Our installers keep buying other people's patch panels, so I want one of our own: an empty 24-port keystone panel, one unit high, for 19-inch racks, with a shelf behind it where the incoming cables are tied down, so that the terminations never carry them. Plan on 30,000 a year. Factory cost has to land near €7 complete, or the distributors won't list it.

What it has to fit: rack holes 465.1 mm apart and 31.75 mm above each other, a 482.6 mm front inside the 44.45 mm unit, and less than 450 mm between the posts. People use M6 pan heads on washers, 12 mm across and 6.2 mm high together. I don't want to see those screws once the panel is up, but a technician should uncover them by hand with a pull of 5 to 25 N. Keystone jacks have a 14.5 x 16.1 mm face, which stands 8.5 mm ahead of the wall they latch in. They want ledges 19.3 to 19.8 mm apart and 1.5 to 2 mm thick. They're up to 38 mm long and go in from behind, tilted about 10 degrees. Any one must be changeable without touching its neighbours, and no jack face may stick out where it gets knocked. Some are shielded and need a path to earth. Cable ties are up to 4.8 mm wide.

In use, a plug goes in with up to 50 N, and the port shouldn't give more than 2 mm. The tied cables weigh about 20 N together, and nothing may sag into the unit below. Keep it under 170 mm front to back and under 500 g, because one person holds it in one hand while starting the screws. Ports need writing space that can be changed later and stays clean. It lives indoors at 0 to 50 °C, and any structural plastic must be UL 94 V-0.

The designer's answer:

Positions are in mm: x from the centre, y back from the front crown, z up from the panel's lower edge.

**What the panel has to carry**

- Plug: 50 N backwards on any port, worst at mid-span.
- Cables: 20 N spread over a shelf well behind the rack screws, so the front is twisted as well as bent.
- Hands: covers pulled off, jacks tilted in, labels changed.

**Where the jacks latch**

1. *The jacks latch in a steel wall.* Taken as a simple beam 465 mm long, 50 N and 2 mm ask for I = FL³/(48Eδ), about 250 mm⁴ in steel or 22,800 mm⁴ in ABS. An all-moulded panel could reach that with two 3 mm flanges 36 mm deep (2 x 3 x 36³/12 = 23,300 mm⁴). It would still need a separate metal strip to earth shielded jacks. A 1.5 mm galvanised sheet gives the ledge thickness, the stiffness and the earth path in one piece.

2. *The wall stands behind a moulded face.* Latching the jacks in a plain steel front is cheaper, but their faces would then stand 8.5 mm proud. I put the wall's front at y = 9.5, so the faces sit 1 mm behind the crown. The mouldings in front only dress the jacks, and plug forces go straight into steel.

3. *The ports stand in three groups of eight.* Equal spacing over the same 426 mm gives a 17.75 mm pitch and 2.85 mm bars between holes 14.9 mm wide. No bar would then take a shelf screw. At 17 mm pitch, with groups 142 mm apart, the ordinary bars are 2.1 mm and those between groups 8.1 mm. The wide bars, and the sheet beyond the outer groups, take the shelf's hooks and screws.

4. *The sheet is folded into a channel.* The lower flange is 13 mm deep. The upper one is 9.5 mm with a 6 mm return, against the shelf's twist. The lower flange alone has 1.5 x 13³/12 = 275 mm⁴, more than the 250 needed.

**Keeping cable weight off the jacks**

5. *The shelf is moulded, on four arms.* A steel tray 426 x 82 mm, even at 0.8 mm, weighs about 190 g after slotting. With some 270 g of frame, that leaves 40 g for the face, covers and supports, which I estimate at 100 g. Three ABS plates on four ABS arms stay inside 500 g and use two small moulds.

6. *Each arm hangs on a hook and is held by one screw.* The hook takes the weight. An inner arm carries 6.7 N, centred 102 mm behind the wall. The screw stands 29 mm above the heel, so it is pulled with 6.7 x 102 / 29 = 24 N.

7. *The arm's foot begins behind the jacks.* A 38 mm jack ends 28 mm behind the wall, and a 10 degree tilt drops its tail 4.9 mm, from z = 13.5 to 8.6. The foot's top is at 9.5 and would be in the way, so the foot begins 31 mm behind the wall.

8. *The arm's underside rises toward the tail*, from z = 1.8 to 6, so that a loaded shelf has room to sag.

**Hiding the screws without trapping them**

9. *Each ear has a snap-on cover.* It has room of 14 x 13.4 x 6.3 mm for each screw head. Its legs must not touch the rack post, so a pad in the ear stands 2 mm forward and they catch behind that. Two legs of about 8.5 N/mm bend 0.5 mm, which is 8.5 N sideways. On a 41 degree ramp, with friction of 0.3 to 0.4, that makes a pull of roughly 13 to 17 N. The cover is symmetric about mid-height, so one mould serves both ends.

10. *The bezels lock harder.* Their catch faces lean only 17 degrees, so they stay on until a screwdriver lifts the lower legs. Three equal bezels come from one mould. ABS shrinks 0.6%, which is 0.85 mm over one bezel and 2.6 mm over a single long face.

11. *Labels lie under clear film.* A card of 132 x 8 mm and a film of the same size are trapped by three small lips. Each is bowed by hand to go in or come out.

**Making 30,000 a year near €7**

- Frame: galvanised DX51D, progressive die, then black powder. Neighbouring ports are pierced at different stations because the bars are narrow. Holes keep about 3 mm, two thicknesses, from the bends. Powder is masked behind the jacks and at the earth collar, which leaves bare zinc.
- Bezels, covers, arms and plates: injection-moulded ABS V-0, coloured in the resin. This grade doesn't soften at 50 °C, and polycarbonate would cost more; how far the loaded arms creep there isn't shown yet. Most walls are drafted, and slides form the barbs that the main draw can't.
- Labels and films: white card and PET, cut on steel-rule dies.
- Bought: four 2.9 x 9.5 tapping screws, one M4 x 6 earth screw and one toothed washer. Everything else snaps or tucks into place, which saves screws and assembly time.

**Putting it together**

1. Fit the toothed washer and earth screw to the frame from behind.
2. Hook in the four arms from behind and screw them from the front.
3. Snap on the three bezels. Together with the ear covers, they hide those screws.
4. Bow the labels in under the lips, then the films over them.
5. Press the three plates down between the arms.
6. Press on both ear covers.

**Check against the brief**

- Front 482.6 x 43.65 mm in a 44.45 mm unit: met.
- Under 450 mm between posts: met. The widest point is the earth screw's head, 224.3 mm from the centre against 225, so in the narrowest rack the panel has to go in within 0.7 mm of centre.
- Depth under 170 mm: met, 154.
- Mass under 500 g: met on paper. My estimate for the pieces as sized is about 450 g; to be weighed.
- Jack ledges: spacing met, 19.6 mm. Thickness is 1.5 mm, right at the lower limit, so sheet on the thin side of its tolerance relies on the front coat to make it up. The order must keep the minus tolerance within that coat; to be tested with jacks.
- No jack face sticking out: met, the faces sit 1 mm behind the crown.
- Jacks in from behind, one at a time: met on paper. Beside an arm there is room for more than 15 degrees of tilt; to be tried with long jacks.
- Port gives under 2 mm at 50 N: met by the flange sum; I estimate 0.4 mm, to be tested.
- No sag into the unit below at 20 N: to be tested. I estimate 2.6 mm at the tail, with the arms still 0.8 mm above the panel's lower edge. At about 40 N they would reach it, and at 20 N too if creep doubled the sag. That has to be worked out from the grade's creep data at 50 °C, and the arms' webs and keels thickened if it comes near.
- Rack screws out of sight: met from the front. The notches in the covers' rims leave the heads open above and below. Two washers span 43.75 mm, so no rim fits there; whether heads seen beside an empty unit will do is still to be asked of the buyer.
- Cover pull 5 to 25 N: 13 to 17 N calculated; to be tested, also after months at 50 °C, since the seated legs stay slightly bent.
- Room for rack screws: not quite met sideways, tight elsewhere. There is 0.1 mm over the head. Around the washer there is 1 mm sideways and 0.7 mm up and down. A 10 mm slot would let a screw sit 2 mm off centre, where it can touch the cover, so the ears' slots are 7.5 x 6.8 mm. A 6 mm screw then sits at most 0.75 mm off sideways and 0.4 mm in height. Its washer, 0.2 mm loose on it, reaches 0.95 and 0.6 mm; to be tested. These slots forgive less in a rack drilled off size: 1.5 mm either way on the 465.1, against 4 mm with the longer ones. IEC 60297 allows the rack 1.6 mm, and the cover itself can shift 0.3 mm sideways, so the slots must grow to at least 7.6 mm and the covers' room to 14.6 mm.
- Ties of 4.8 mm: met, the slots are 5.1 mm at their narrowest.
- Earth path: provided, resistance to be tested.
- Changeable, protected writing space: met.
- V-0 structural plastics: to be confirmed. The grade must hold its V-0 rating below 1 mm, since the covers are down to 0.9 mm over the rack screws and the bezels' label lips to about 0.7 mm.
- €7: not costed; quotes for tools and pieces at 30,000 a year are needed first. One mould per family, snap joints, ABS and a single steel piece serve it.

The shelf is nothing to lean on. A 50 N hand on the tail of one inner arm gives about 50 x 86 x 5 / 560 = 38 MPa near the gusset's end, close to yield, and I expect the steel to yield locally at the bend reliefs and the arm's screw. Preventing that adds mass and cost, so it stays open: the buyer has to name the hand load, and the arms and the frame's reliefs must then be sized for it.

design.py (build123d, millimetres) builds the pieces and their assembly, and ends with product, the parts list, where each made piece names the folder of its shop programs. Its other words: bodies: what moves as one, the first standing still; joins: how the copies of a body hold; joints: a tree, each at 0 in the pose drawn; holds_by: the pair that keeps a setting, or hand, or load; flexible: thin and springy; followers: pushed along until they touch; order: each copy with the way it comes from, and how far; show: about six seconds of the product at work; stands: false if it is held, hung or bolted down; mounted: what a wall, door or bench holds; comes_out: pulls right out; limbs: a latch, tab or flap that bends as part of its piece; carries: the load of its use; yearly: how many are made in a year; spec: the ratings, loads, sizes and flows of such a product; tools: tool points with their payload.

FILE: design.py
"""24-port 1U keystone patch panel: a steel channel, snap-on bezels and ear covers, and a cable shelf on four arms.

x runs along the rack, y back from the crown of the front, z up from the lower edge.
"""
from math import radians, tan

from build123d import *


# Rack 19, 1U (IEC 60297)
WIDTH, HEIGHT, DEPTH = 482.6, 43.65, 154
MID = HEIGHT / 2
RACK_X, RACK_Z = 465.1, 31.75
RACK_SLOT = (7.5, 6.8)  # for M6; short, so that the washer stays within the cover's room

PLAY = 0.15  # on each side of a fit
COAT_ROOM = 0.15  # across the sheet, for two coats of powder

# Ports, for keystone modules with a face of 14.5 x 16.1
BANK, PORTS, PITCH = 142, 8, 17
BANKS = (-BANK, 0, BANK)
SEAMS = tuple(BANK * k / 2 for k in (-3, -1, 1, 3))
PORT_W, PORT_H, PORT_Z = 14.9, 16.5, 21.6
LEAD_Y, LEAD_SLOPE = 1, 27  # a ramp behind each window's head lets the jack's nose swing in
SEAT_H = 19.6  # keystone hole in the frame
LEDGE = PORT_Z - PORT_H / 2 + PLAY  # a jack stands on this, clear of the window's sill
SEAT_Z = LEDGE + SEAT_H / 2

# Frame: a channel whose web the jacks latch in
SHEET, BEND_R = 1.5, 1.2
WEB_FRONT = 9.5
WEB_BACK = WEB_FRONT + SHEET
CHANNEL_L, UPPER_D = 446, 9.5
LOWER_D, RETURN_H = 13, 6  # the lower flange and the upper one's return resist the shelf's twist
EAR_R, CORNER_R = 3.5, 1.5
RELIEF_W, RELIEF_D, RELIEF_R = 2, 3.5, 0.8
HOOK_SLOT, HOOK_SILL = (3.7, 8.8), 5.7  # takes an arm's hook
HOOK_SLOT_Z = HOOK_SILL + HOOK_SLOT[1] / 2
SCREW_Z, SCREW_HOLE = 32, 3.4  # takes an arm's screw
SNAP_H, SNAP_PLAY = 2.8, 0.2  # hole for a snap leg: its height, and the play at each side
PEG_SLOT, PEG_Z = (1.5, 4.2), 7.8  # takes a bezel's peg
PAD, PAD_R, PAD_H = (11, 13), 2.5, 2  # an emboss in each ear keeps the cover's legs off the rack's post
EARTH_X, EARTH_Z, COLLAR_RISE = -220.3, 33.5, 1.3  # tapped collar for the earth lead
EARTH_D, EARTH_L, EARTH_HEAD = 4, 6, (8, 3.1)  # ISO 7045
WASHER_BORE, WASHER_D, WASHER_T, WASHER_TEETH = 4.3, 8, 0.5, 8  # DIN 6797 A

# Front mouldings
DRAFT = 1
SKIN, COVER_SKIN, RIM, RIB = 2.3, 1.6, 1.5, 1.3  # walls
SEAM_GAP, EDGE_R, INNER_R = 0.4, 0.7, 0.5
LAND, LAND_BACK = 2.3, 4.3  # the flat border, behind the crown
CROWN_H, CROWN_SAG, CROWN_R = 40.2, 1.4, 1
RIB_ROOT, RIB_END, RIB_L = 2.1, 3.5, 4.5  # ribs seat on the web's flat, this far from the panel's edges
END_WALL_Z = 30
RIB_X, PEG_H, PEG_L = 2 * PITCH, 4.1, 2.5  # rigid pegs locate a bezel
COVER_W = WIDTH / 2 - SEAMS[-1]
COVER_RIB_X = 3
ARCH_R, ARCH_X, ARCH_SLOPE = 37, 26, 45  # the crown's arched end: radius, reach from the seam, flank angle
SEAM_FACE = Plane((SEAM_GAP / 2, WEB_FRONT, 0), z_dir=(1, tan(radians(2 * DRAFT)), 0))  # relieved, so that a cover can tilt off
HEAD_ROOM, HEAD_NOTCH = (14, 13.4), 11  # the notch passes through the rim
HEAD_H = 6.3  # over an ISO 7045 M6 rack screw on an ISO 7089 washer; the rim's notch is deepened to this
PRY_SLOT = (12, 0.8)  # for a nail, under a cover's outer end

# Snap legs
LEG_ROOT, LEG_TIP, BARB, LEG_NOSE = 1.05, 0.9, 0.65, 1.2
BEZEL_LEGS, BEZEL_LEG_Z, BEZEL_LEG_W = (-3 * PITCH, 0, 3 * PITCH), 16, 4.6
CATCH, CATCH_RAMP, BARB_L = WEB_BACK + 0.05, 0.2, 2.2  # a steep ramp, which draws the bezel tight and stays locked
PLINTH = LAND + RIM  # the lower legs stand on this
COVER_LEG_X, COVER_LEG_Z, COVER_LEG_W = 17, 4.5, 7
BEAD_RAMP, PRELOAD = 0.75, 0.15  # a gentle ramp, which lets go; seated, the legs stay bent by the preload
BEAD = WEB_BACK - PAD_H - (PLAY + PRELOAD) * BEAD_RAMP / BARB

# Labels
LABEL_L, LABEL_H, LABEL_R, LABEL_PLAY = 132, 8, 0.8, 0.25
LABEL_Y, LABEL_Z, LABEL_TILT = 2.05, 35.3, 6.5  # floor of the recess, leaning with the crown
CARD, FILM = 0.2, 0.2  # the label, and a clear window over it
LIP_W, LIP_REACH, LIP_GAP = 3.5, 1.4, 0.55
NAIL_NOTCH, NAIL_Z = (8, 2.8), 39.7  # reaches behind the label's upper edge
LABEL_SEAT = Plane((0, LABEL_Y, LABEL_Z), x_dir=(1, 0, 0), z_dir=(0, -1, tan(radians(LABEL_TILT))))

# Arms
ARM_WEB, RAIL_Z, ROOT_Z = 3.2, 11.8, 35
SLOPE_FROM, SLOPE_TO, SLOPE_R = 23, 68, 28
KEEL_Z, KEEL_W, KEEL_T = 1.8, 9, 2.2  # a flanged keel below the foot
KEEL_KNEE, KEEL_END, TAIL_Z = (78, KEEL_Z), (121, 3.5), 6  # it rises, so that a loaded shelf stays within its unit
FOOT_W, FOOT_T, FOOT_Z = 17, 2.5, 9.5
FOOT_FROM = 42  # the foot begins behind the jacks, so that one can tilt into an outer port
BRACE_Y, BRACE_T, BRACE_Z = 62, 1.6, 13.8
KEY_Y, KEY_W, KEY_H = 119, 2, 2.3
TEETH, TOOTH_W, TOOTH_H, TOOTH_OUT = (-10.5, -6, 0, 6, 10.5), 1.4, 1, 0.6
HOOK_NECK, HOOK_T, HOOK_DROP = 6, 3.2, 2.2
BOSS_D, BOSS_L, PILOT_D, PILOT_L = 5.8, 11, 2.3, 9
SCREW_D, SCREW_L, SCREW_HEAD = 2.9, 9.5, (5.5, 2.4)  # ISO 7049

# Shelf plates
PLATE_W, PLATE_D, PLATE_T, PLATE_Z = 139.7, 82, 2, 14
PLATE_Y = DEPTH - PLATE_D / 2
PLATE_R, PLATE_EDGE_R = 1.5, 0.8
SKIRT_H, COLLAR_H, GUARD_H, PLATE_RIB = 8, 6, 9.5, 1.3  # underside
ROW = 21  # slots and tabs lie this far before and behind the middle
TIE_SLOT, TIE_PITCH, SPLAY_X, SPLAY = (5.2, 26), 13.2, 33.6, 7
BADGE = (65, 12, 0.4)  # shallow field between the rows
TAB_ROOT, TAB_L, TAB_W, TAB_SLIT, TAB_GAP, TAB_SINK = 65.5, 7.5, 6.2, 1.1, 3, 0.6
FORK = (5.5, 1.8)  # the slit in a tab, which straddles an arm's middle tooth
BRIDGE_W, BRIDGE_SLIT = 16.2, (15.5, 2)
RUNNERS = BANK - ARM_WEB - 2 * PLAY  # width over a plate's runners
KEY_X = (BANK - RUNNERS) / 2 + PLATE_RIB + PLAY  # a runner drops between web and key, and ties the arms together
CLAW_X = BANK / 2 - FOOT_W / 2 - PLAY  # the claws pass the edge of an arm's foot
CLAW_Z = FOOT_Z - FOOT_T - PLAY - PLATE_Z
CLAW_T, CLAW_BITE = 1.3, 0.6

BELOW = (Align.CENTER, Align.MAX)
ABOVE = (Align.CENTER, Align.MIN)


def across(y):
    """A plane parallel to the panel, looking forward, with its origin at mid-height."""
    return Plane.XZ.shift_origin((0, 0, MID)).offset(-y)


def seats():
    """Middles of the keystone holes in the frame: x, and z from mid-height."""
    return [(bank + (k - (PORTS - 1) / 2) * PITCH, SEAT_Z - MID) for bank in BANKS for k in range(PORTS)]


def pads():
    """Middles of the embosses in the ears, likewise."""
    return [(side * (SEAMS[-1] + COVER_LEG_X), 0) for side in (-1, 1)]


def catch_holes():
    """Every rectangular hole for a hook, peg or snap leg: its middle, likewise, and its size."""
    inset = SNAP_H / 2 - PLAY
    legs = [(bank + x, BEZEL_LEG_Z, BEZEL_LEG_W) for bank in BANKS for x in BEZEL_LEGS]
    legs += [(x, COVER_LEG_Z, COVER_LEG_W) for x, _ in pads()]
    holes = [((x, side * (z - inset)), (width + 2 * SNAP_PLAY, SNAP_H)) for x, z, width in legs for side in (-1, 1)]
    holes += [((bank + x, PEG_Z - MID), PEG_SLOT) for bank in BANKS for x in (-RIB_X, RIB_X)]
    return holes + [((x, HOOK_SLOT_Z - MID), HOOK_SLOT) for x in SEAMS]


def make_frame():
    web, low, high = WEB_FRONT + SHEET / 2, SHEET / 2, HEIGHT - SHEET / 2
    back = WEB_FRONT + UPPER_D - SHEET / 2
    with BuildPart() as frame:
        with BuildSketch(Plane.YZ):
            with BuildLine():
                FilletPolyline((WEB_FRONT + LOWER_D, low), (web, low), (web, high), (back, high), (back, HEIGHT - RETURN_H),
                               radius=BEND_R + SHEET / 2)
            trace(line_width=SHEET)
        extrude(amount=CHANNEL_L / 2, both=True)
        tips = frame.edges().filter_by(Axis.Z).group_by(Axis.Y)[-1]
        tips += frame.edges().filter_by(Axis.Y).filter_by_position(Axis.Z, MID, HEIGHT).group_by(Axis.Z)[0]
        fillet(tips, CORNER_R)
        # ears, with a relief beside each bend
        with BuildSketch(across(WEB_BACK)) as face:
            RectangleRounded(WIDTH, HEIGHT, EAR_R)
            with GridLocations(0, HEIGHT, 1, 2):
                RectangleRounded(CHANNEL_L + 2 * RELIEF_W, 2 * RELIEF_D, RELIEF_R, mode=Mode.SUBTRACT)
            fillet([v for v in face.vertices() if abs(v.Y) > MID - RELIEF_R and abs(v.X) < RACK_X / 2], CORNER_R)
            Rectangle(CHANNEL_L, HEIGHT - 2 * (BEND_R + SHEET))
        extrude(amount=SHEET)
        # embosses and the earth collar stand forward
        for y, mode in ((WEB_FRONT, Mode.ADD), (WEB_BACK, Mode.SUBTRACT)):
            with BuildSketch(across(y)):
                with Locations(pads()):
                    RectangleRounded(PAD[0] + 2 * PAD_H, PAD[1] + 2 * PAD_H, PAD_R + PAD_H)
            extrude(amount=PAD_H, taper=45, mode=mode)
        with BuildSketch(across(WEB_FRONT)):
            with Locations((EARTH_X, EARTH_Z - MID)):
                Circle((EARTH_D + SHEET) / 2)
        extrude(amount=COLLAR_RISE)
        with BuildSketch(across(WEB_BACK)):
            with GridLocations(RACK_X, RACK_Z, 2, 2):
                SlotOverall(*RACK_SLOT)
            with Locations(seats()):
                Rectangle(PORT_W, SEAT_H)
            with Locations([(x, SCREW_Z - MID) for x in SEAMS]):
                Circle(SCREW_HOLE / 2)
            with Locations((EARTH_X, EARTH_Z - MID)):
                Circle(EARTH_D / 2)
            for middle, size in catch_holes():
                with Locations(middle):
                    Rectangle(*size)
        extrude(amount=WEB_BACK, mode=Mode.SUBTRACT)
    return frame.part


def crown(apex, land, height):
    """The raised, curved band that runs across bezels and covers, with flanks at 45 degrees."""
    shoulder = apex + CROWN_SAG
    half = height / 2 - (land - shoulder)
    with BuildPart() as band:
        with BuildSketch(Plane.YZ.shift_origin((0, 0, MID))) as section:
            with BuildLine():
                ThreePointArc((shoulder, -half), (apex, 0), (shoulder, half))
                Polyline((shoulder, half), (land, height / 2), (land, -height / 2), (shoulder, -half))
            make_face()
            fillet(section.vertices().group_by(Axis.X)[0], CROWN_R)
        extrude(amount=BANK, both=True)
    return band.part


def snap_leg(root, catch, ramp, tip, width):
    """A leg from y = root to tip, with its barb toward +z. Its nose narrows, so that it can leave its hole askew."""
    crest, foot = catch + ramp, root - 0.2
    lean = (catch - root) * tan(radians(DRAFT))
    with BuildPart() as leg:
        with BuildSketch(Plane.YZ) as side:
            Polygon((root, -lean - LEG_ROOT), (tip, -LEG_TIP), (tip, -0.3), (crest + 0.3, BARB), (crest, BARB), (catch, 0),
                    (root, -lean), align=None)
            with Locations((foot, -lean - LEG_ROOT / 2)):
                Rectangle(root - foot, LEG_ROOT + 3 * INNER_R, align=(Align.MIN, Align.CENTER))
            fillet(side.vertices().group_by(Axis.X)[1].sort_by(Axis.Y)[1:3], INNER_R)
        extrude(amount=width / 2, both=True)
        with BuildSketch():
            half = [(width / 2, foot), (width / 2 - lean, catch), (width / 2 - lean - LEG_NOSE, tip)]
            Polygon(*half, *[(-x, y) for x, y in reversed(half)], align=None)
        extrude(amount=width, both=True, mode=Mode.INTERSECT)
    return leg.part


def bezel_leg(root):
    return snap_leg(root, CATCH, CATCH_RAMP, CATCH + BARB_L, BEZEL_LEG_W)


def face_openings():
    """Out through the face: the room in front of each upper barb, behind the label, and the nail notch."""
    with BuildPart() as openings:
        with BuildSketch(across(CATCH)):
            with Locations([(x, BEZEL_LEG_Z) for x in BEZEL_LEGS]):
                Rectangle(BEZEL_LEG_W, 1, align=ABOVE)
        extrude(amount=CATCH, taper=-DRAFT)
        with BuildSketch(across(LAND_BACK)):
            with Locations((0, NAIL_Z - MID)):
                RectangleRounded(*NAIL_NOTCH, INNER_R)
        extrude(amount=LAND_BACK, taper=-DRAFT)
    return openings.part


def lead_ins():
    """A wedge of room behind the head of each window."""
    head, rise = PORT_Z + PORT_H / 2, SKIN * tan(radians(LEAD_SLOPE))
    with BuildPart() as wedges:
        with BuildSketch(*[Plane.YZ.offset((k - (PORTS - 1) / 2) * PITCH) for k in range(PORTS)]):
            Polygon((LEAD_Y, head), (LEAD_Y + SKIN, head - rise), (LEAD_Y + SKIN, head + rise), align=None)
        extrude(amount=PORT_W / 2, both=True)
    return wedges.part


def lips():
    """Where the bezel overlaps its label: a tab at each end, and one under the middle."""
    with BuildSketch() as overlap:
        with GridLocations(LABEL_L + 2 * LABEL_PLAY - LIP_REACH, 0, 2, 1):
            Rectangle(LIP_REACH, LIP_W)
        with Locations((0, -LABEL_H / 2 - LABEL_PLAY)):
            Rectangle(LIP_W, LIP_REACH, align=ABOVE)
    return overlap.sketch


def lip_openings():
    """The room behind the lips, for the steel that forms them."""
    with BuildPart() as openings:
        with BuildSketch(LABEL_SEAT.offset(LIP_GAP)):
            add(lips())
        extrude(amount=SKIN, dir=(0, 1, 0))
    return openings.part


def make_bezel():
    length = BANK - SEAM_GAP
    with BuildPart() as bezel:
        with BuildSketch(across(WEB_FRONT)):
            Rectangle(length, HEIGHT)
        extrude(amount=WEB_FRONT - LAND, taper=DRAFT)
        fillet(bezel.edges().group_by(Axis.Y)[0].filter_by(Axis.X), EDGE_R)
        add(crown(0, LAND, CROWN_H))
        with BuildSketch(across(WEB_FRONT)):
            Rectangle(length, 2 * HEIGHT)
        extrude(amount=WEB_FRONT + 1, taper=DRAFT, mode=Mode.INTERSECT)
        # cored out from behind
        with BuildSketch(across(WEB_FRONT)):
            Rectangle(2 * BANK, HEIGHT - 2 * RIM)
        extrude(amount=WEB_FRONT - LAND_BACK, taper=DRAFT, mode=Mode.SUBTRACT)
        fillet(bezel.edges(Select.LAST).filter_by(Axis.X).group_by(Axis.Y)[0], INNER_R)
        add(crown(SKIN, LAND_BACK, CROWN_H - RIM), mode=Mode.SUBTRACT)
        # a wall beside each outer port and four ribs seat on the web; the lower ribs carry pegs
        with BuildSketch(across(RIB_ROOT)):
            with Locations((0, RIB_END - MID)):
                with GridLocations((PORTS - 1) * PITCH + PORT_W + RIM + PLAY, 0, 2, 1):
                    Rectangle(RIM, END_WALL_Z - RIB_END, align=ABOVE)
                with GridLocations(2 * RIB_X, 0, 2, 1):
                    Rectangle(RIB, 2 * (PEG_Z - RIB_END), align=ABOVE)
            with Locations((0, MID - RIB_END)), GridLocations(2 * RIB_X, 0, 2, 1):
                Rectangle(RIB, RIB_L, align=BELOW)
        extrude(amount=RIB_ROOT - WEB_FRONT, taper=DRAFT / 2)
        with BuildSketch(across(RIB_ROOT)):
            with Locations((0, PEG_Z - MID)), GridLocations(2 * RIB_X, 0, 2, 1):
                Rectangle(RIB, PEG_H)
        extrude(amount=RIB_ROOT - WEB_FRONT - PEG_L, taper=DRAFT / 2)
        chamfer(bezel.edges().group_by(Axis.Y)[-1].filter_by(Axis.X), 0.8)
        # windows
        with BuildSketch(across(LEAD_Y + SKIN)):
            with Locations((0, PORT_Z - MID)), GridLocations(PITCH, 0, PORTS, 1):
                Rectangle(PORT_W, PORT_H)
        extrude(amount=LAND_BACK, taper=-DRAFT / 2, mode=Mode.SUBTRACT)
        add(lead_ins(), mode=Mode.SUBTRACT)
        # label recess
        with BuildSketch(LABEL_SEAT):
            Rectangle(LABEL_L + 2 * LABEL_PLAY, LABEL_H + 2 * LABEL_PLAY)
            add(lips(), mode=Mode.SUBTRACT)
        extrude(amount=SKIN, dir=(0, -1, 0), mode=Mode.SUBTRACT)
        add(lip_openings(), mode=Mode.SUBTRACT)
        # upper legs
        with Locations([(x, 0, MID + BEZEL_LEG_Z) for x in BEZEL_LEGS]):
            add(bezel_leg(LABEL_Y + 0.8))
        add(face_openings(), mode=Mode.SUBTRACT)
        # lower legs on plinths, each over a notch in the rim for a screwdriver
        with BuildSketch(across(PLINTH)):
            with Locations([(x, -BEZEL_LEG_Z + 2 * LEG_ROOT) for x in BEZEL_LEGS]):
                Rectangle(BEZEL_LEG_W, MID - BEZEL_LEG_Z, align=BELOW)
        extrude(amount=RIM)
        with BuildSketch(Plane.XY):
            with Locations([(x, PLINTH) for x in BEZEL_LEGS]):
                Rectangle(BEZEL_LEG_W, WEB_FRONT, align=ABOVE)
        extrude(amount=MID - BEZEL_LEG_Z, mode=Mode.SUBTRACT)
        with Locations([Location((x, 0, MID - BEZEL_LEG_Z), (0, 180, 0)) for x in BEZEL_LEGS]):
            add(bezel_leg(PLINTH))
    return bezel.part


def arched(band, land, inset):
    """A crown cut off at the arch that ends it on a cover."""
    radius = ARCH_R - inset
    with BuildPart() as part:
        add(band)
        with Locations(across(land).location * Pos(ARCH_X - ARCH_R, 0)):
            Cone(radius, radius - land * tan(radians(ARCH_SLOPE)), land, align=(Align.CENTER, Align.CENTER, Align.MIN), mode=Mode.INTERSECT)
        fillet([e for e in part.faces().filter_by(GeomType.CONE).edges() if e.center().Y < land - 0.1 and e.center().X > 0], EDGE_R)
    return part.part


def cover_reliefs():
    """Room for the heads of the rack screws, out through the upper and lower rim, and the slot for a nail."""
    x = RACK_X / 2 - SEAMS[-1]
    with BuildPart() as reliefs:
        with BuildSketch(across(WEB_FRONT)):
            with Locations((x, 0)), GridLocations(0, RACK_Z, 1, 2):
                SlotOverall(*HEAD_ROOM)
        extrude(amount=HEAD_H, taper=DRAFT)
        with BuildSketch(across(WEB_FRONT)):
            with Locations((x, 0)), GridLocations(0, HEIGHT, 1, 2):
                Rectangle(HEAD_NOTCH, HEIGHT - RACK_Z)
        extrude(amount=HEAD_H, taper=DRAFT)
        with BuildSketch(across(WEB_FRONT)):
            with Locations((COVER_W, 0)):
                Rectangle(3 * RIM, PRY_SLOT[0])
        extrude(amount=PRY_SLOT[1], taper=DRAFT)
    return reliefs.part


def make_cover():
    """From the seam at x = 0 out to the end of the ear; turned over, it fits the other end."""
    with BuildPart() as cover:
        with BuildSketch(across(WEB_FRONT)):
            RectangleRounded(2 * COVER_W, HEIGHT, EAR_R)
        extrude(amount=WEB_FRONT - LAND, taper=DRAFT)
        fillet(cover.faces().sort_by(Axis.Y)[0].edges(), EDGE_R)
        add(arched(crown(0, LAND, CROWN_H), LAND, 0))
        with BuildSketch(across(WEB_FRONT)):
            RectangleRounded(2 * (COVER_W - RIM), HEIGHT - 2 * RIM, EAR_R - RIM)
        extrude(amount=WEB_FRONT - LAND_BACK, taper=DRAFT, mode=Mode.SUBTRACT)
        fillet(cover.edges(Select.LAST).group_by(Axis.Y)[0], INNER_R)
        add(arched(crown(COVER_SKIN, LAND_BACK, CROWN_H - RIM), LAND_BACK, RIM), mode=Mode.SUBTRACT)
        split(bisect_by=SEAM_FACE)
        add(cover_reliefs(), mode=Mode.SUBTRACT)
        # two ribs seat the open end on the web, and the legs pull between them and the rim
        with BuildSketch(across(RIB_ROOT)):
            with Locations((COVER_RIB_X, 0)), GridLocations(0, HEIGHT - 2 * RIB_END - RIB_L, 1, 2):
                Rectangle(RIB, RIB_L)
        extrude(amount=RIB_ROOT - WEB_FRONT, taper=DRAFT / 2)
        with Locations((COVER_LEG_X, 0, MID + COVER_LEG_Z), Location((COVER_LEG_X, 0, MID - COVER_LEG_Z), (0, 180, 0))):
            add(snap_leg(COVER_SKIN, BEAD, BEAD_RAMP, WEB_BACK - PLAY, COVER_LEG_W))
    return cover.part


def make_strip(thickness):
    """A label, or the clear window over it."""
    with BuildPart() as strip:
        with BuildSketch():
            RectangleRounded(LABEL_L, LABEL_H, LABEL_R)
        extrude(amount=thickness)
    return strip.part


def make_label():
    return make_strip(CARD)


def make_window():
    return make_strip(FILM)

def make_arm():
    """One half is built from the middle plane outward, and mirrored."""
    jaw, neck, tip = WEB_FRONT - COAT_ROOM - 2 * PLAY, HOOK_SILL + HOOK_NECK, HOOK_SILL - HOOK_DROP
    keel = [(WEB_BACK, KEEL_Z + BEND_R), (WEB_BACK + BEND_R, KEEL_Z), KEEL_KNEE, KEEL_END]
    with BuildPart() as arm:
        with BuildSketch(Plane.YZ) as outline:
            Polygon(*keel, (DEPTH, TAIL_Z), (DEPTH, RAIL_Z), (SLOPE_TO, RAIL_Z), (SLOPE_FROM, ROOT_Z), (WEB_BACK, ROOT_Z), align=None)
            fillet(outline.vertices().sort_by_distance((SLOPE_TO, RAIL_Z))[0], SLOPE_R)
            # the hook drops over the sill of the frame's slot
            Polygon((WEB_BACK, HOOK_SILL), (WEB_BACK, neck), (jaw - HOOK_T + 1, neck), (jaw - HOOK_T, neck - 1), (jaw - HOOK_T, tip),
                    (jaw - 0.4, tip), (jaw, tip + 0.4), (jaw, HOOK_SILL), align=None)
        extrude(amount=ARM_WEB / 2)
        with BuildSketch(Plane.YZ):
            Polygon(*keel, *[(y, z + KEEL_T) for y, z in (KEEL_END, KEEL_KNEE, (WEB_BACK, KEEL_Z))], align=None)
        extrude(amount=KEEL_W / 2, taper=DRAFT / 2)
        # the foot that carries the plates, with a key on top, teeth beneath and a brace
        with BuildSketch(Plane.YZ):
            with Locations((FOOT_FROM, FOOT_Z)):
                Rectangle(DEPTH - FOOT_FROM, FOOT_T, align=(Align.MIN, Align.MAX))
        extrude(amount=FOOT_W / 2, taper=DRAFT / 2)
        with BuildSketch(Plane.XZ.offset(-KEY_Y)):
            Polygon((KEY_X, FOOT_Z - 1), (FOOT_W / 2, FOOT_Z - 1), (FOOT_W / 2, FOOT_Z + KEY_H / 3), (KEY_X, FOOT_Z + KEY_H), align=None)
        extrude(amount=KEY_W / 2, both=True)
        chamfer(arm.faces(Select.LAST).sort_by(Axis.Z)[-1].edges().sort_by(SortBy.LENGTH)[-2:], 0.5)
        with BuildSketch(Plane.YZ):
            teeth = [BRACE_Y] + [PLATE_Y + row + y for row in (-ROW, ROW) for y in TEETH]
            with Locations([(y, FOOT_Z - FOOT_T - TOOTH_H) for y in teeth]):
                RectangleRounded(TOOTH_W, TOOTH_H + FOOT_T / 3, 0.5, align=ABOVE)
        extrude(amount=FOOT_W / 2 + TOOTH_OUT, taper=DRAFT / 2)
        with BuildSketch(Plane.XZ.offset(-BRACE_Y)):
            Polygon((0, FOOT_Z - 1), (FOOT_W / 2 - 2, FOOT_Z - 1), (0, BRACE_Z), align=None)
        extrude(amount=BRACE_T / 2, both=True)
        mirror(about=Plane.YZ)
        # boss for the screw that holds the top of the root to the frame
        with BuildSketch(across(WEB_BACK)):
            with Locations((0, SCREW_Z - MID)):
                Circle(BOSS_D / 2)
        extrude(amount=-BOSS_L)
        with Locations(Location((0, WEB_BACK + PILOT_L / 2, SCREW_Z), (-90, 0, 0))):
            Cone(PILOT_D / 2, PILOT_D / 2 - PILOT_L * tan(radians(DRAFT / 2)), PILOT_L, mode=Mode.SUBTRACT)
    return arm.part


def make_screw(d, length, head):
    with BuildPart() as screw:
        Cylinder(head[0] / 2, head[1], align=(Align.CENTER, Align.CENTER, Align.MIN))
        fillet(screw.edges().sort_by(Axis.Z)[-1], 1)
        Cylinder(d / 2, length, align=(Align.CENTER, Align.CENTER, Align.MAX))
        chamfer(screw.edges().sort_by(Axis.Z)[0], 0.8)
    return screw.part


def make_washer():
    with BuildPart() as washer:
        with BuildSketch():
            Circle(WASHER_D / 2)
            Circle(WASHER_BORE / 2, mode=Mode.SUBTRACT)
            with PolarLocations(WASHER_D / 2, WASHER_TEETH):
                Rectangle(2, 1.2, mode=Mode.SUBTRACT)
        extrude(amount=WASHER_T)
    return washer.part


def claw():
    """Hangs from a tab and hooks under the edge of an arm's foot; a screwdriver that levers the tab up frees it."""
    with BuildPart() as part:
        with BuildSketch(Plane.XZ):
            Polygon((CLAW_X, -PLATE_T), (CLAW_X - CLAW_T - 0.2, -PLATE_T), (CLAW_X - CLAW_T, CLAW_Z - BARB_L), (CLAW_X - 0.3, CLAW_Z - BARB_L),
                    (CLAW_X + PLAY + CLAW_BITE, CLAW_Z - 0.4), (CLAW_X + PLAY + CLAW_BITE, CLAW_Z), (CLAW_X, CLAW_Z), align=None)
        extrude(amount=TAB_W / 2, both=True)
        with BuildSketch(Plane.XY.offset(-PLATE_T)):
            with Locations((CLAW_X, 0)), GridLocations(0, (TAB_W + FORK[1]) / 2, 1, 2):
                Rectangle(TAB_L, (TAB_W - FORK[1]) / 2)
        extrude(amount=-SKIRT_H, taper=DRAFT / 2, mode=Mode.INTERSECT)
    return part.part


def ties():
    """Two rows of six slots for cable ties; the outer ones are splayed."""
    row = [(k * TIE_PITCH / 2, 0) for k in (-3, -1, 1, 3)] + [(side * SPLAY_X, side * SPLAY) for side in (-1, 1)]
    return [Location((x, y), turn) for x, turn in row for y in (-ROW, ROW)]


def make_plate():
    """About the middle of its top face."""
    tabs = [Location((0, row), turn) for row in (-ROW, ROW) for turn in (0, 180)]
    under, inward = Plane.XY.offset(-PLATE_T), (Align.MAX, Align.CENTER)
    with BuildPart() as plate:
        with BuildSketch():
            RectangleRounded(PLATE_W, PLATE_D, PLATE_R)
        extrude(amount=-PLATE_T)
        fillet(plate.edges().group_by(Axis.Z)[-1], PLATE_EDGE_R)
        with BuildSketch():
            Rectangle(*BADGE[:2])
        extrude(amount=-BADGE[2], mode=Mode.SUBTRACT)
        # tie slots, in collars that stiffen the plate
        with BuildSketch(under):
            with Locations(ties()):
                Rectangle(TIE_SLOT[0] + 2 * PLATE_RIB, TIE_SLOT[1] + 2 * PLATE_RIB)
        extrude(amount=PLATE_T - COLLAR_H, taper=DRAFT)
        with BuildSketch(Plane.XY.offset(-COLLAR_H)):
            with Locations(ties()):
                Rectangle(*TIE_SLOT)
        extrude(amount=COLLAR_H, taper=DRAFT / 2, mode=Mode.SUBTRACT)
        # skirts between the arms
        with BuildSketch(under):
            with GridLocations(0, PLATE_D - RIM, 1, 2):
                Rectangle(2 * CLAW_X, RIM)
            Rectangle(2 * CLAW_X, PLATE_RIB)
        extrude(amount=PLATE_T - SKIRT_H, taper=DRAFT)
        # a loose plate stands on four guards, clear of its claws
        with BuildSketch(under):
            with Locations(tabs), Locations((TAB_ROOT - TAB_L - TAB_GAP, 0)):
                Rectangle(PLATE_RIB, BRIDGE_W - BRIDGE_SLIT[1], align=inward)
        extrude(amount=PLATE_T - GUARD_H, taper=DRAFT)
        # runners rest on the arms' feet, and ribs straddle their keys either way round
        with BuildSketch(under):
            with GridLocations(RUNNERS - PLATE_RIB, 0, 2, 1):
                Rectangle(PLATE_RIB, PLATE_D - 2 * PLATE_R)
            with GridLocations(0, 2 * ROW, 1, 2):
                Rectangle(PLATE_W, TAB_W + 2 * TAB_SLIT, mode=Mode.SUBTRACT)
            with GridLocations(0, 2 * (KEY_Y - PLATE_Y), 1, 2), GridLocations(RUNNERS - FOOT_W / 2, KEY_W + 2 * PLAY + PLATE_RIB, 2, 2):
                Rectangle(FOOT_W / 2, PLATE_RIB)
        extrude(amount=FOOT_Z - PLATE_Z + PLATE_T)
        # four forked spring tabs, each in a bridge between two slits
        with BuildSketch():
            with Locations(tabs), Locations((TAB_ROOT, 0)):
                Rectangle(TAB_L + TAB_GAP, TAB_W + 2 * TAB_SLIT, align=inward)
                Rectangle(TAB_L, TAB_W, align=inward, mode=Mode.SUBTRACT)
                Rectangle(*FORK, align=inward)
                with GridLocations(0, BRIDGE_W, 1, 2):
                    Rectangle(*BRIDGE_SLIT, align=inward)
        extrude(amount=-PLATE_T, mode=Mode.SUBTRACT)
        with BuildSketch():
            with Locations(tabs), Locations((TAB_ROOT, 0)):
                Rectangle(TAB_L, TAB_W, align=inward)
        extrude(amount=-TAB_SINK, mode=Mode.SUBTRACT)
        with Locations(tabs):
            add(claw())
    return plate.part


if __name__ == "__main__":
    bezel, cover, label, window, arm, plate = make_bezel(), make_cover(), make_label(), make_window(), make_arm(), make_plate()
    screw = make_screw(SCREW_D, SCREW_L, SCREW_HEAD)
    earth = Location((EARTH_X, WEB_BACK, EARTH_Z), (-90, 0, 0))
    assembly = Compound(children=[
        make_frame(),  # Frame-1
        earth * make_washer(),  # Toothed washer-1
        earth * Pos(0, 0, WASHER_T) * make_screw(EARTH_D, EARTH_L, EARTH_HEAD),  # Earth screw-1
        *[Pos(x, 0, 0) * bezel for x in BANKS],  # Bezel
        *[Pos(x, 0, 0) * LABEL_SEAT.location * label for x in BANKS],  # Label
        *[Pos(x, 0, 0) * LABEL_SEAT.offset(CARD).location * window for x in BANKS],  # Label window
        Location((SEAMS[0], 0, HEIGHT), (0, 180, 0)) * cover,  # Ear cover-1
        Location((SEAMS[-1], 0, 0)) * cover,  # Ear cover-2
        *[Pos(x, 0, 0) * arm for x in SEAMS],  # Arm
        *[Location((x, WEB_FRONT, SCREW_Z), (90, 0, 0)) * screw for x in SEAMS],  # Arm screw
        *[Pos(x, PLATE_Y, PLATE_Z) * plate for x in BANKS],  # Shelf plate
    ])

THREE, FOUR = (1, 2, 3), (1, 2, 3, 4)
PLATES = [f"Shelf plate-{n}" for n in THREE]
FRONT = [0, -1, 0]
COVERS = (("left cover", "Ear cover-1", -1), ("right cover", "Ear cover-2", 1))
COVER_LEGS = [(f"{body} {leg} leg", copy, side, up) for body, copy, side in COVERS for leg, up in (("upper", 1), ("lower", -1))]
product = {
    "name": "24-port 1U keystone patch panel",
    "yearly": 30000,
    "pieces": {
        "Frame": {"folder": "frame", "material": "galvanised steel DX51D", "finish": "black paint"},  # powder
        "Toothed washer": {"bought": "toothed lock washer DIN 6797 A4.3", "material": "spring steel", "finish": "zinc steel", "grams": 0.1},
        "Earth screw": {"bought": "ISO7045 M4x6"},
        "Bezel": {"folder": "bezel", "material": "ABS V0", "finish": "black plastic"},
        "Ear cover": {"folder": "ear_cover", "material": "ABS V0", "finish": "black plastic"},
        "Label": {"folder": "label", "material": "card", "finish": "white card", "flexible": True},
        "Label window": {"folder": "label_window", "material": "PET", "finish": "clear", "flexible": True},
        "Arm": {"folder": "arm", "material": "ABS V0", "finish": "black plastic"},
        "Arm screw": {"bought": "TAPPING 2.9x9.5"},
        "Shelf plate": {"folder": "shelf_plate", "material": "ABS V0", "finish": "black plastic"},
    },
    "bodies": {"panel": ["Frame-1"], "left cover": ["Ear cover-1"], "right cover": ["Ear cover-2"]},
    "joins": [
        *[[f"Bezel-{n}", "Frame-1", "snap"] for n in THREE],
        *[[f"Label window-{n}", f"Bezel-{n}", "snap"] for n in THREE],  # no barb: the film springs flat under three lips
        *[[f"Shelf plate-{n}", f"Arm-{n + k}", "snap"] for n in THREE for k in (0, 1)],
    ],
    "joints": [
        {"name": body, "type": "slide", "on": "panel", "moves": body, "at": [side * (SEAMS[-1] + COVER_LEG_X), WEB_FRONT, MID],
         "axis": FRONT, "range": [0, 40], "comes_out": True, "holds_by": [copy, "Frame-1"]}
        for body, copy, side in COVERS
    ],
    "limbs": [
        {"name": name, "of": copy, "axis": [-up, 0, 0], "range": [0, 5],
         "at": [side * (SEAMS[-1] + COVER_LEG_X), COVER_SKIN + INNER_R, MID + up * (COVER_LEG_Z - LEG_ROOT / 2)],
         "box": [[COVER_LEG_X + k * 4, y, MID + side * up * COVER_LEG_Z + k * 2] for k, y in ((-1, COVER_SKIN + INNER_R), (1, WEB_BACK))]}
        for name, copy, side, up in COVER_LEGS
    ],
    "followers": [{"joint": name, "between": [name, "Frame-1"], "toward": -1} for name, *_ in COVER_LEGS],
    "order": [
        {"put": ["Frame-1"]},
        {"put": ["Toothed washer-1"], "from": [0, 1, 0], "travel": 20},
        {"put": ["Earth screw-1"], "from": [0, 1, 0], "travel": 20},
        {"put": [f"Arm-{n}" for n in FOUR], "path": [[0, 0, HOOK_DROP + PLAY], [0, 30, 0]]},
        {"put": [f"Arm screw-{n}" for n in FOUR], "from": FRONT, "travel": 20},
        *[{"put": [f"Bezel-{n}"], "from": FRONT, "travel": 20} for n in THREE],
        # card and film are bowed, and their ends tucked under the lips
        {"put": [f"Label-{n}" for n in THREE], "from": FRONT, "travel": 10},
        {"put": [f"Label window-{n}" for n in THREE], "from": FRONT, "travel": 10},
        {"put": PLATES, "from": [0, 0, 1], "travel": 35},
        {"put": ["Ear cover-1", "Ear cover-2"], "from": FRONT, "travel": 20},
    ],
    "show": [
        {"move": {"left cover": 40}, "seconds": 1.5},
        {"move": {"right cover": 40}, "seconds": 1.5},
        {"move": {"left cover": 0}, "seconds": 1.5},
        {"move": {"right cover": 0}, "seconds": 1.5},
    ],
    "carries": [{"on": PLATES, "newtons": 20}],  # 24 tied cables
    "stands": False,
    "mounted": ["Frame-1"],
    "spec": {
        "size": [WIDTH, DEPTH, HEIGHT], "grams": 450, "watts": 0,
        "mates": [["Frame-1", "rack 19 1U"], ["Frame-1", "keystone hole"]],
        # both covers come off first, then the installer's four M6 screws, which aren't drawn
        "swap": {"pull": FRONT, "grip": "Frame-1", "tools": True},
        # a plug pushed into a jack, which bears on both ledges, here on the lower one
        "loads": [{"on": "Frame-1", "newtons": 50, "way": [0, 1, 0], "at": [PITCH / 2, WEB_FRONT, LEDGE]}],
    },
}
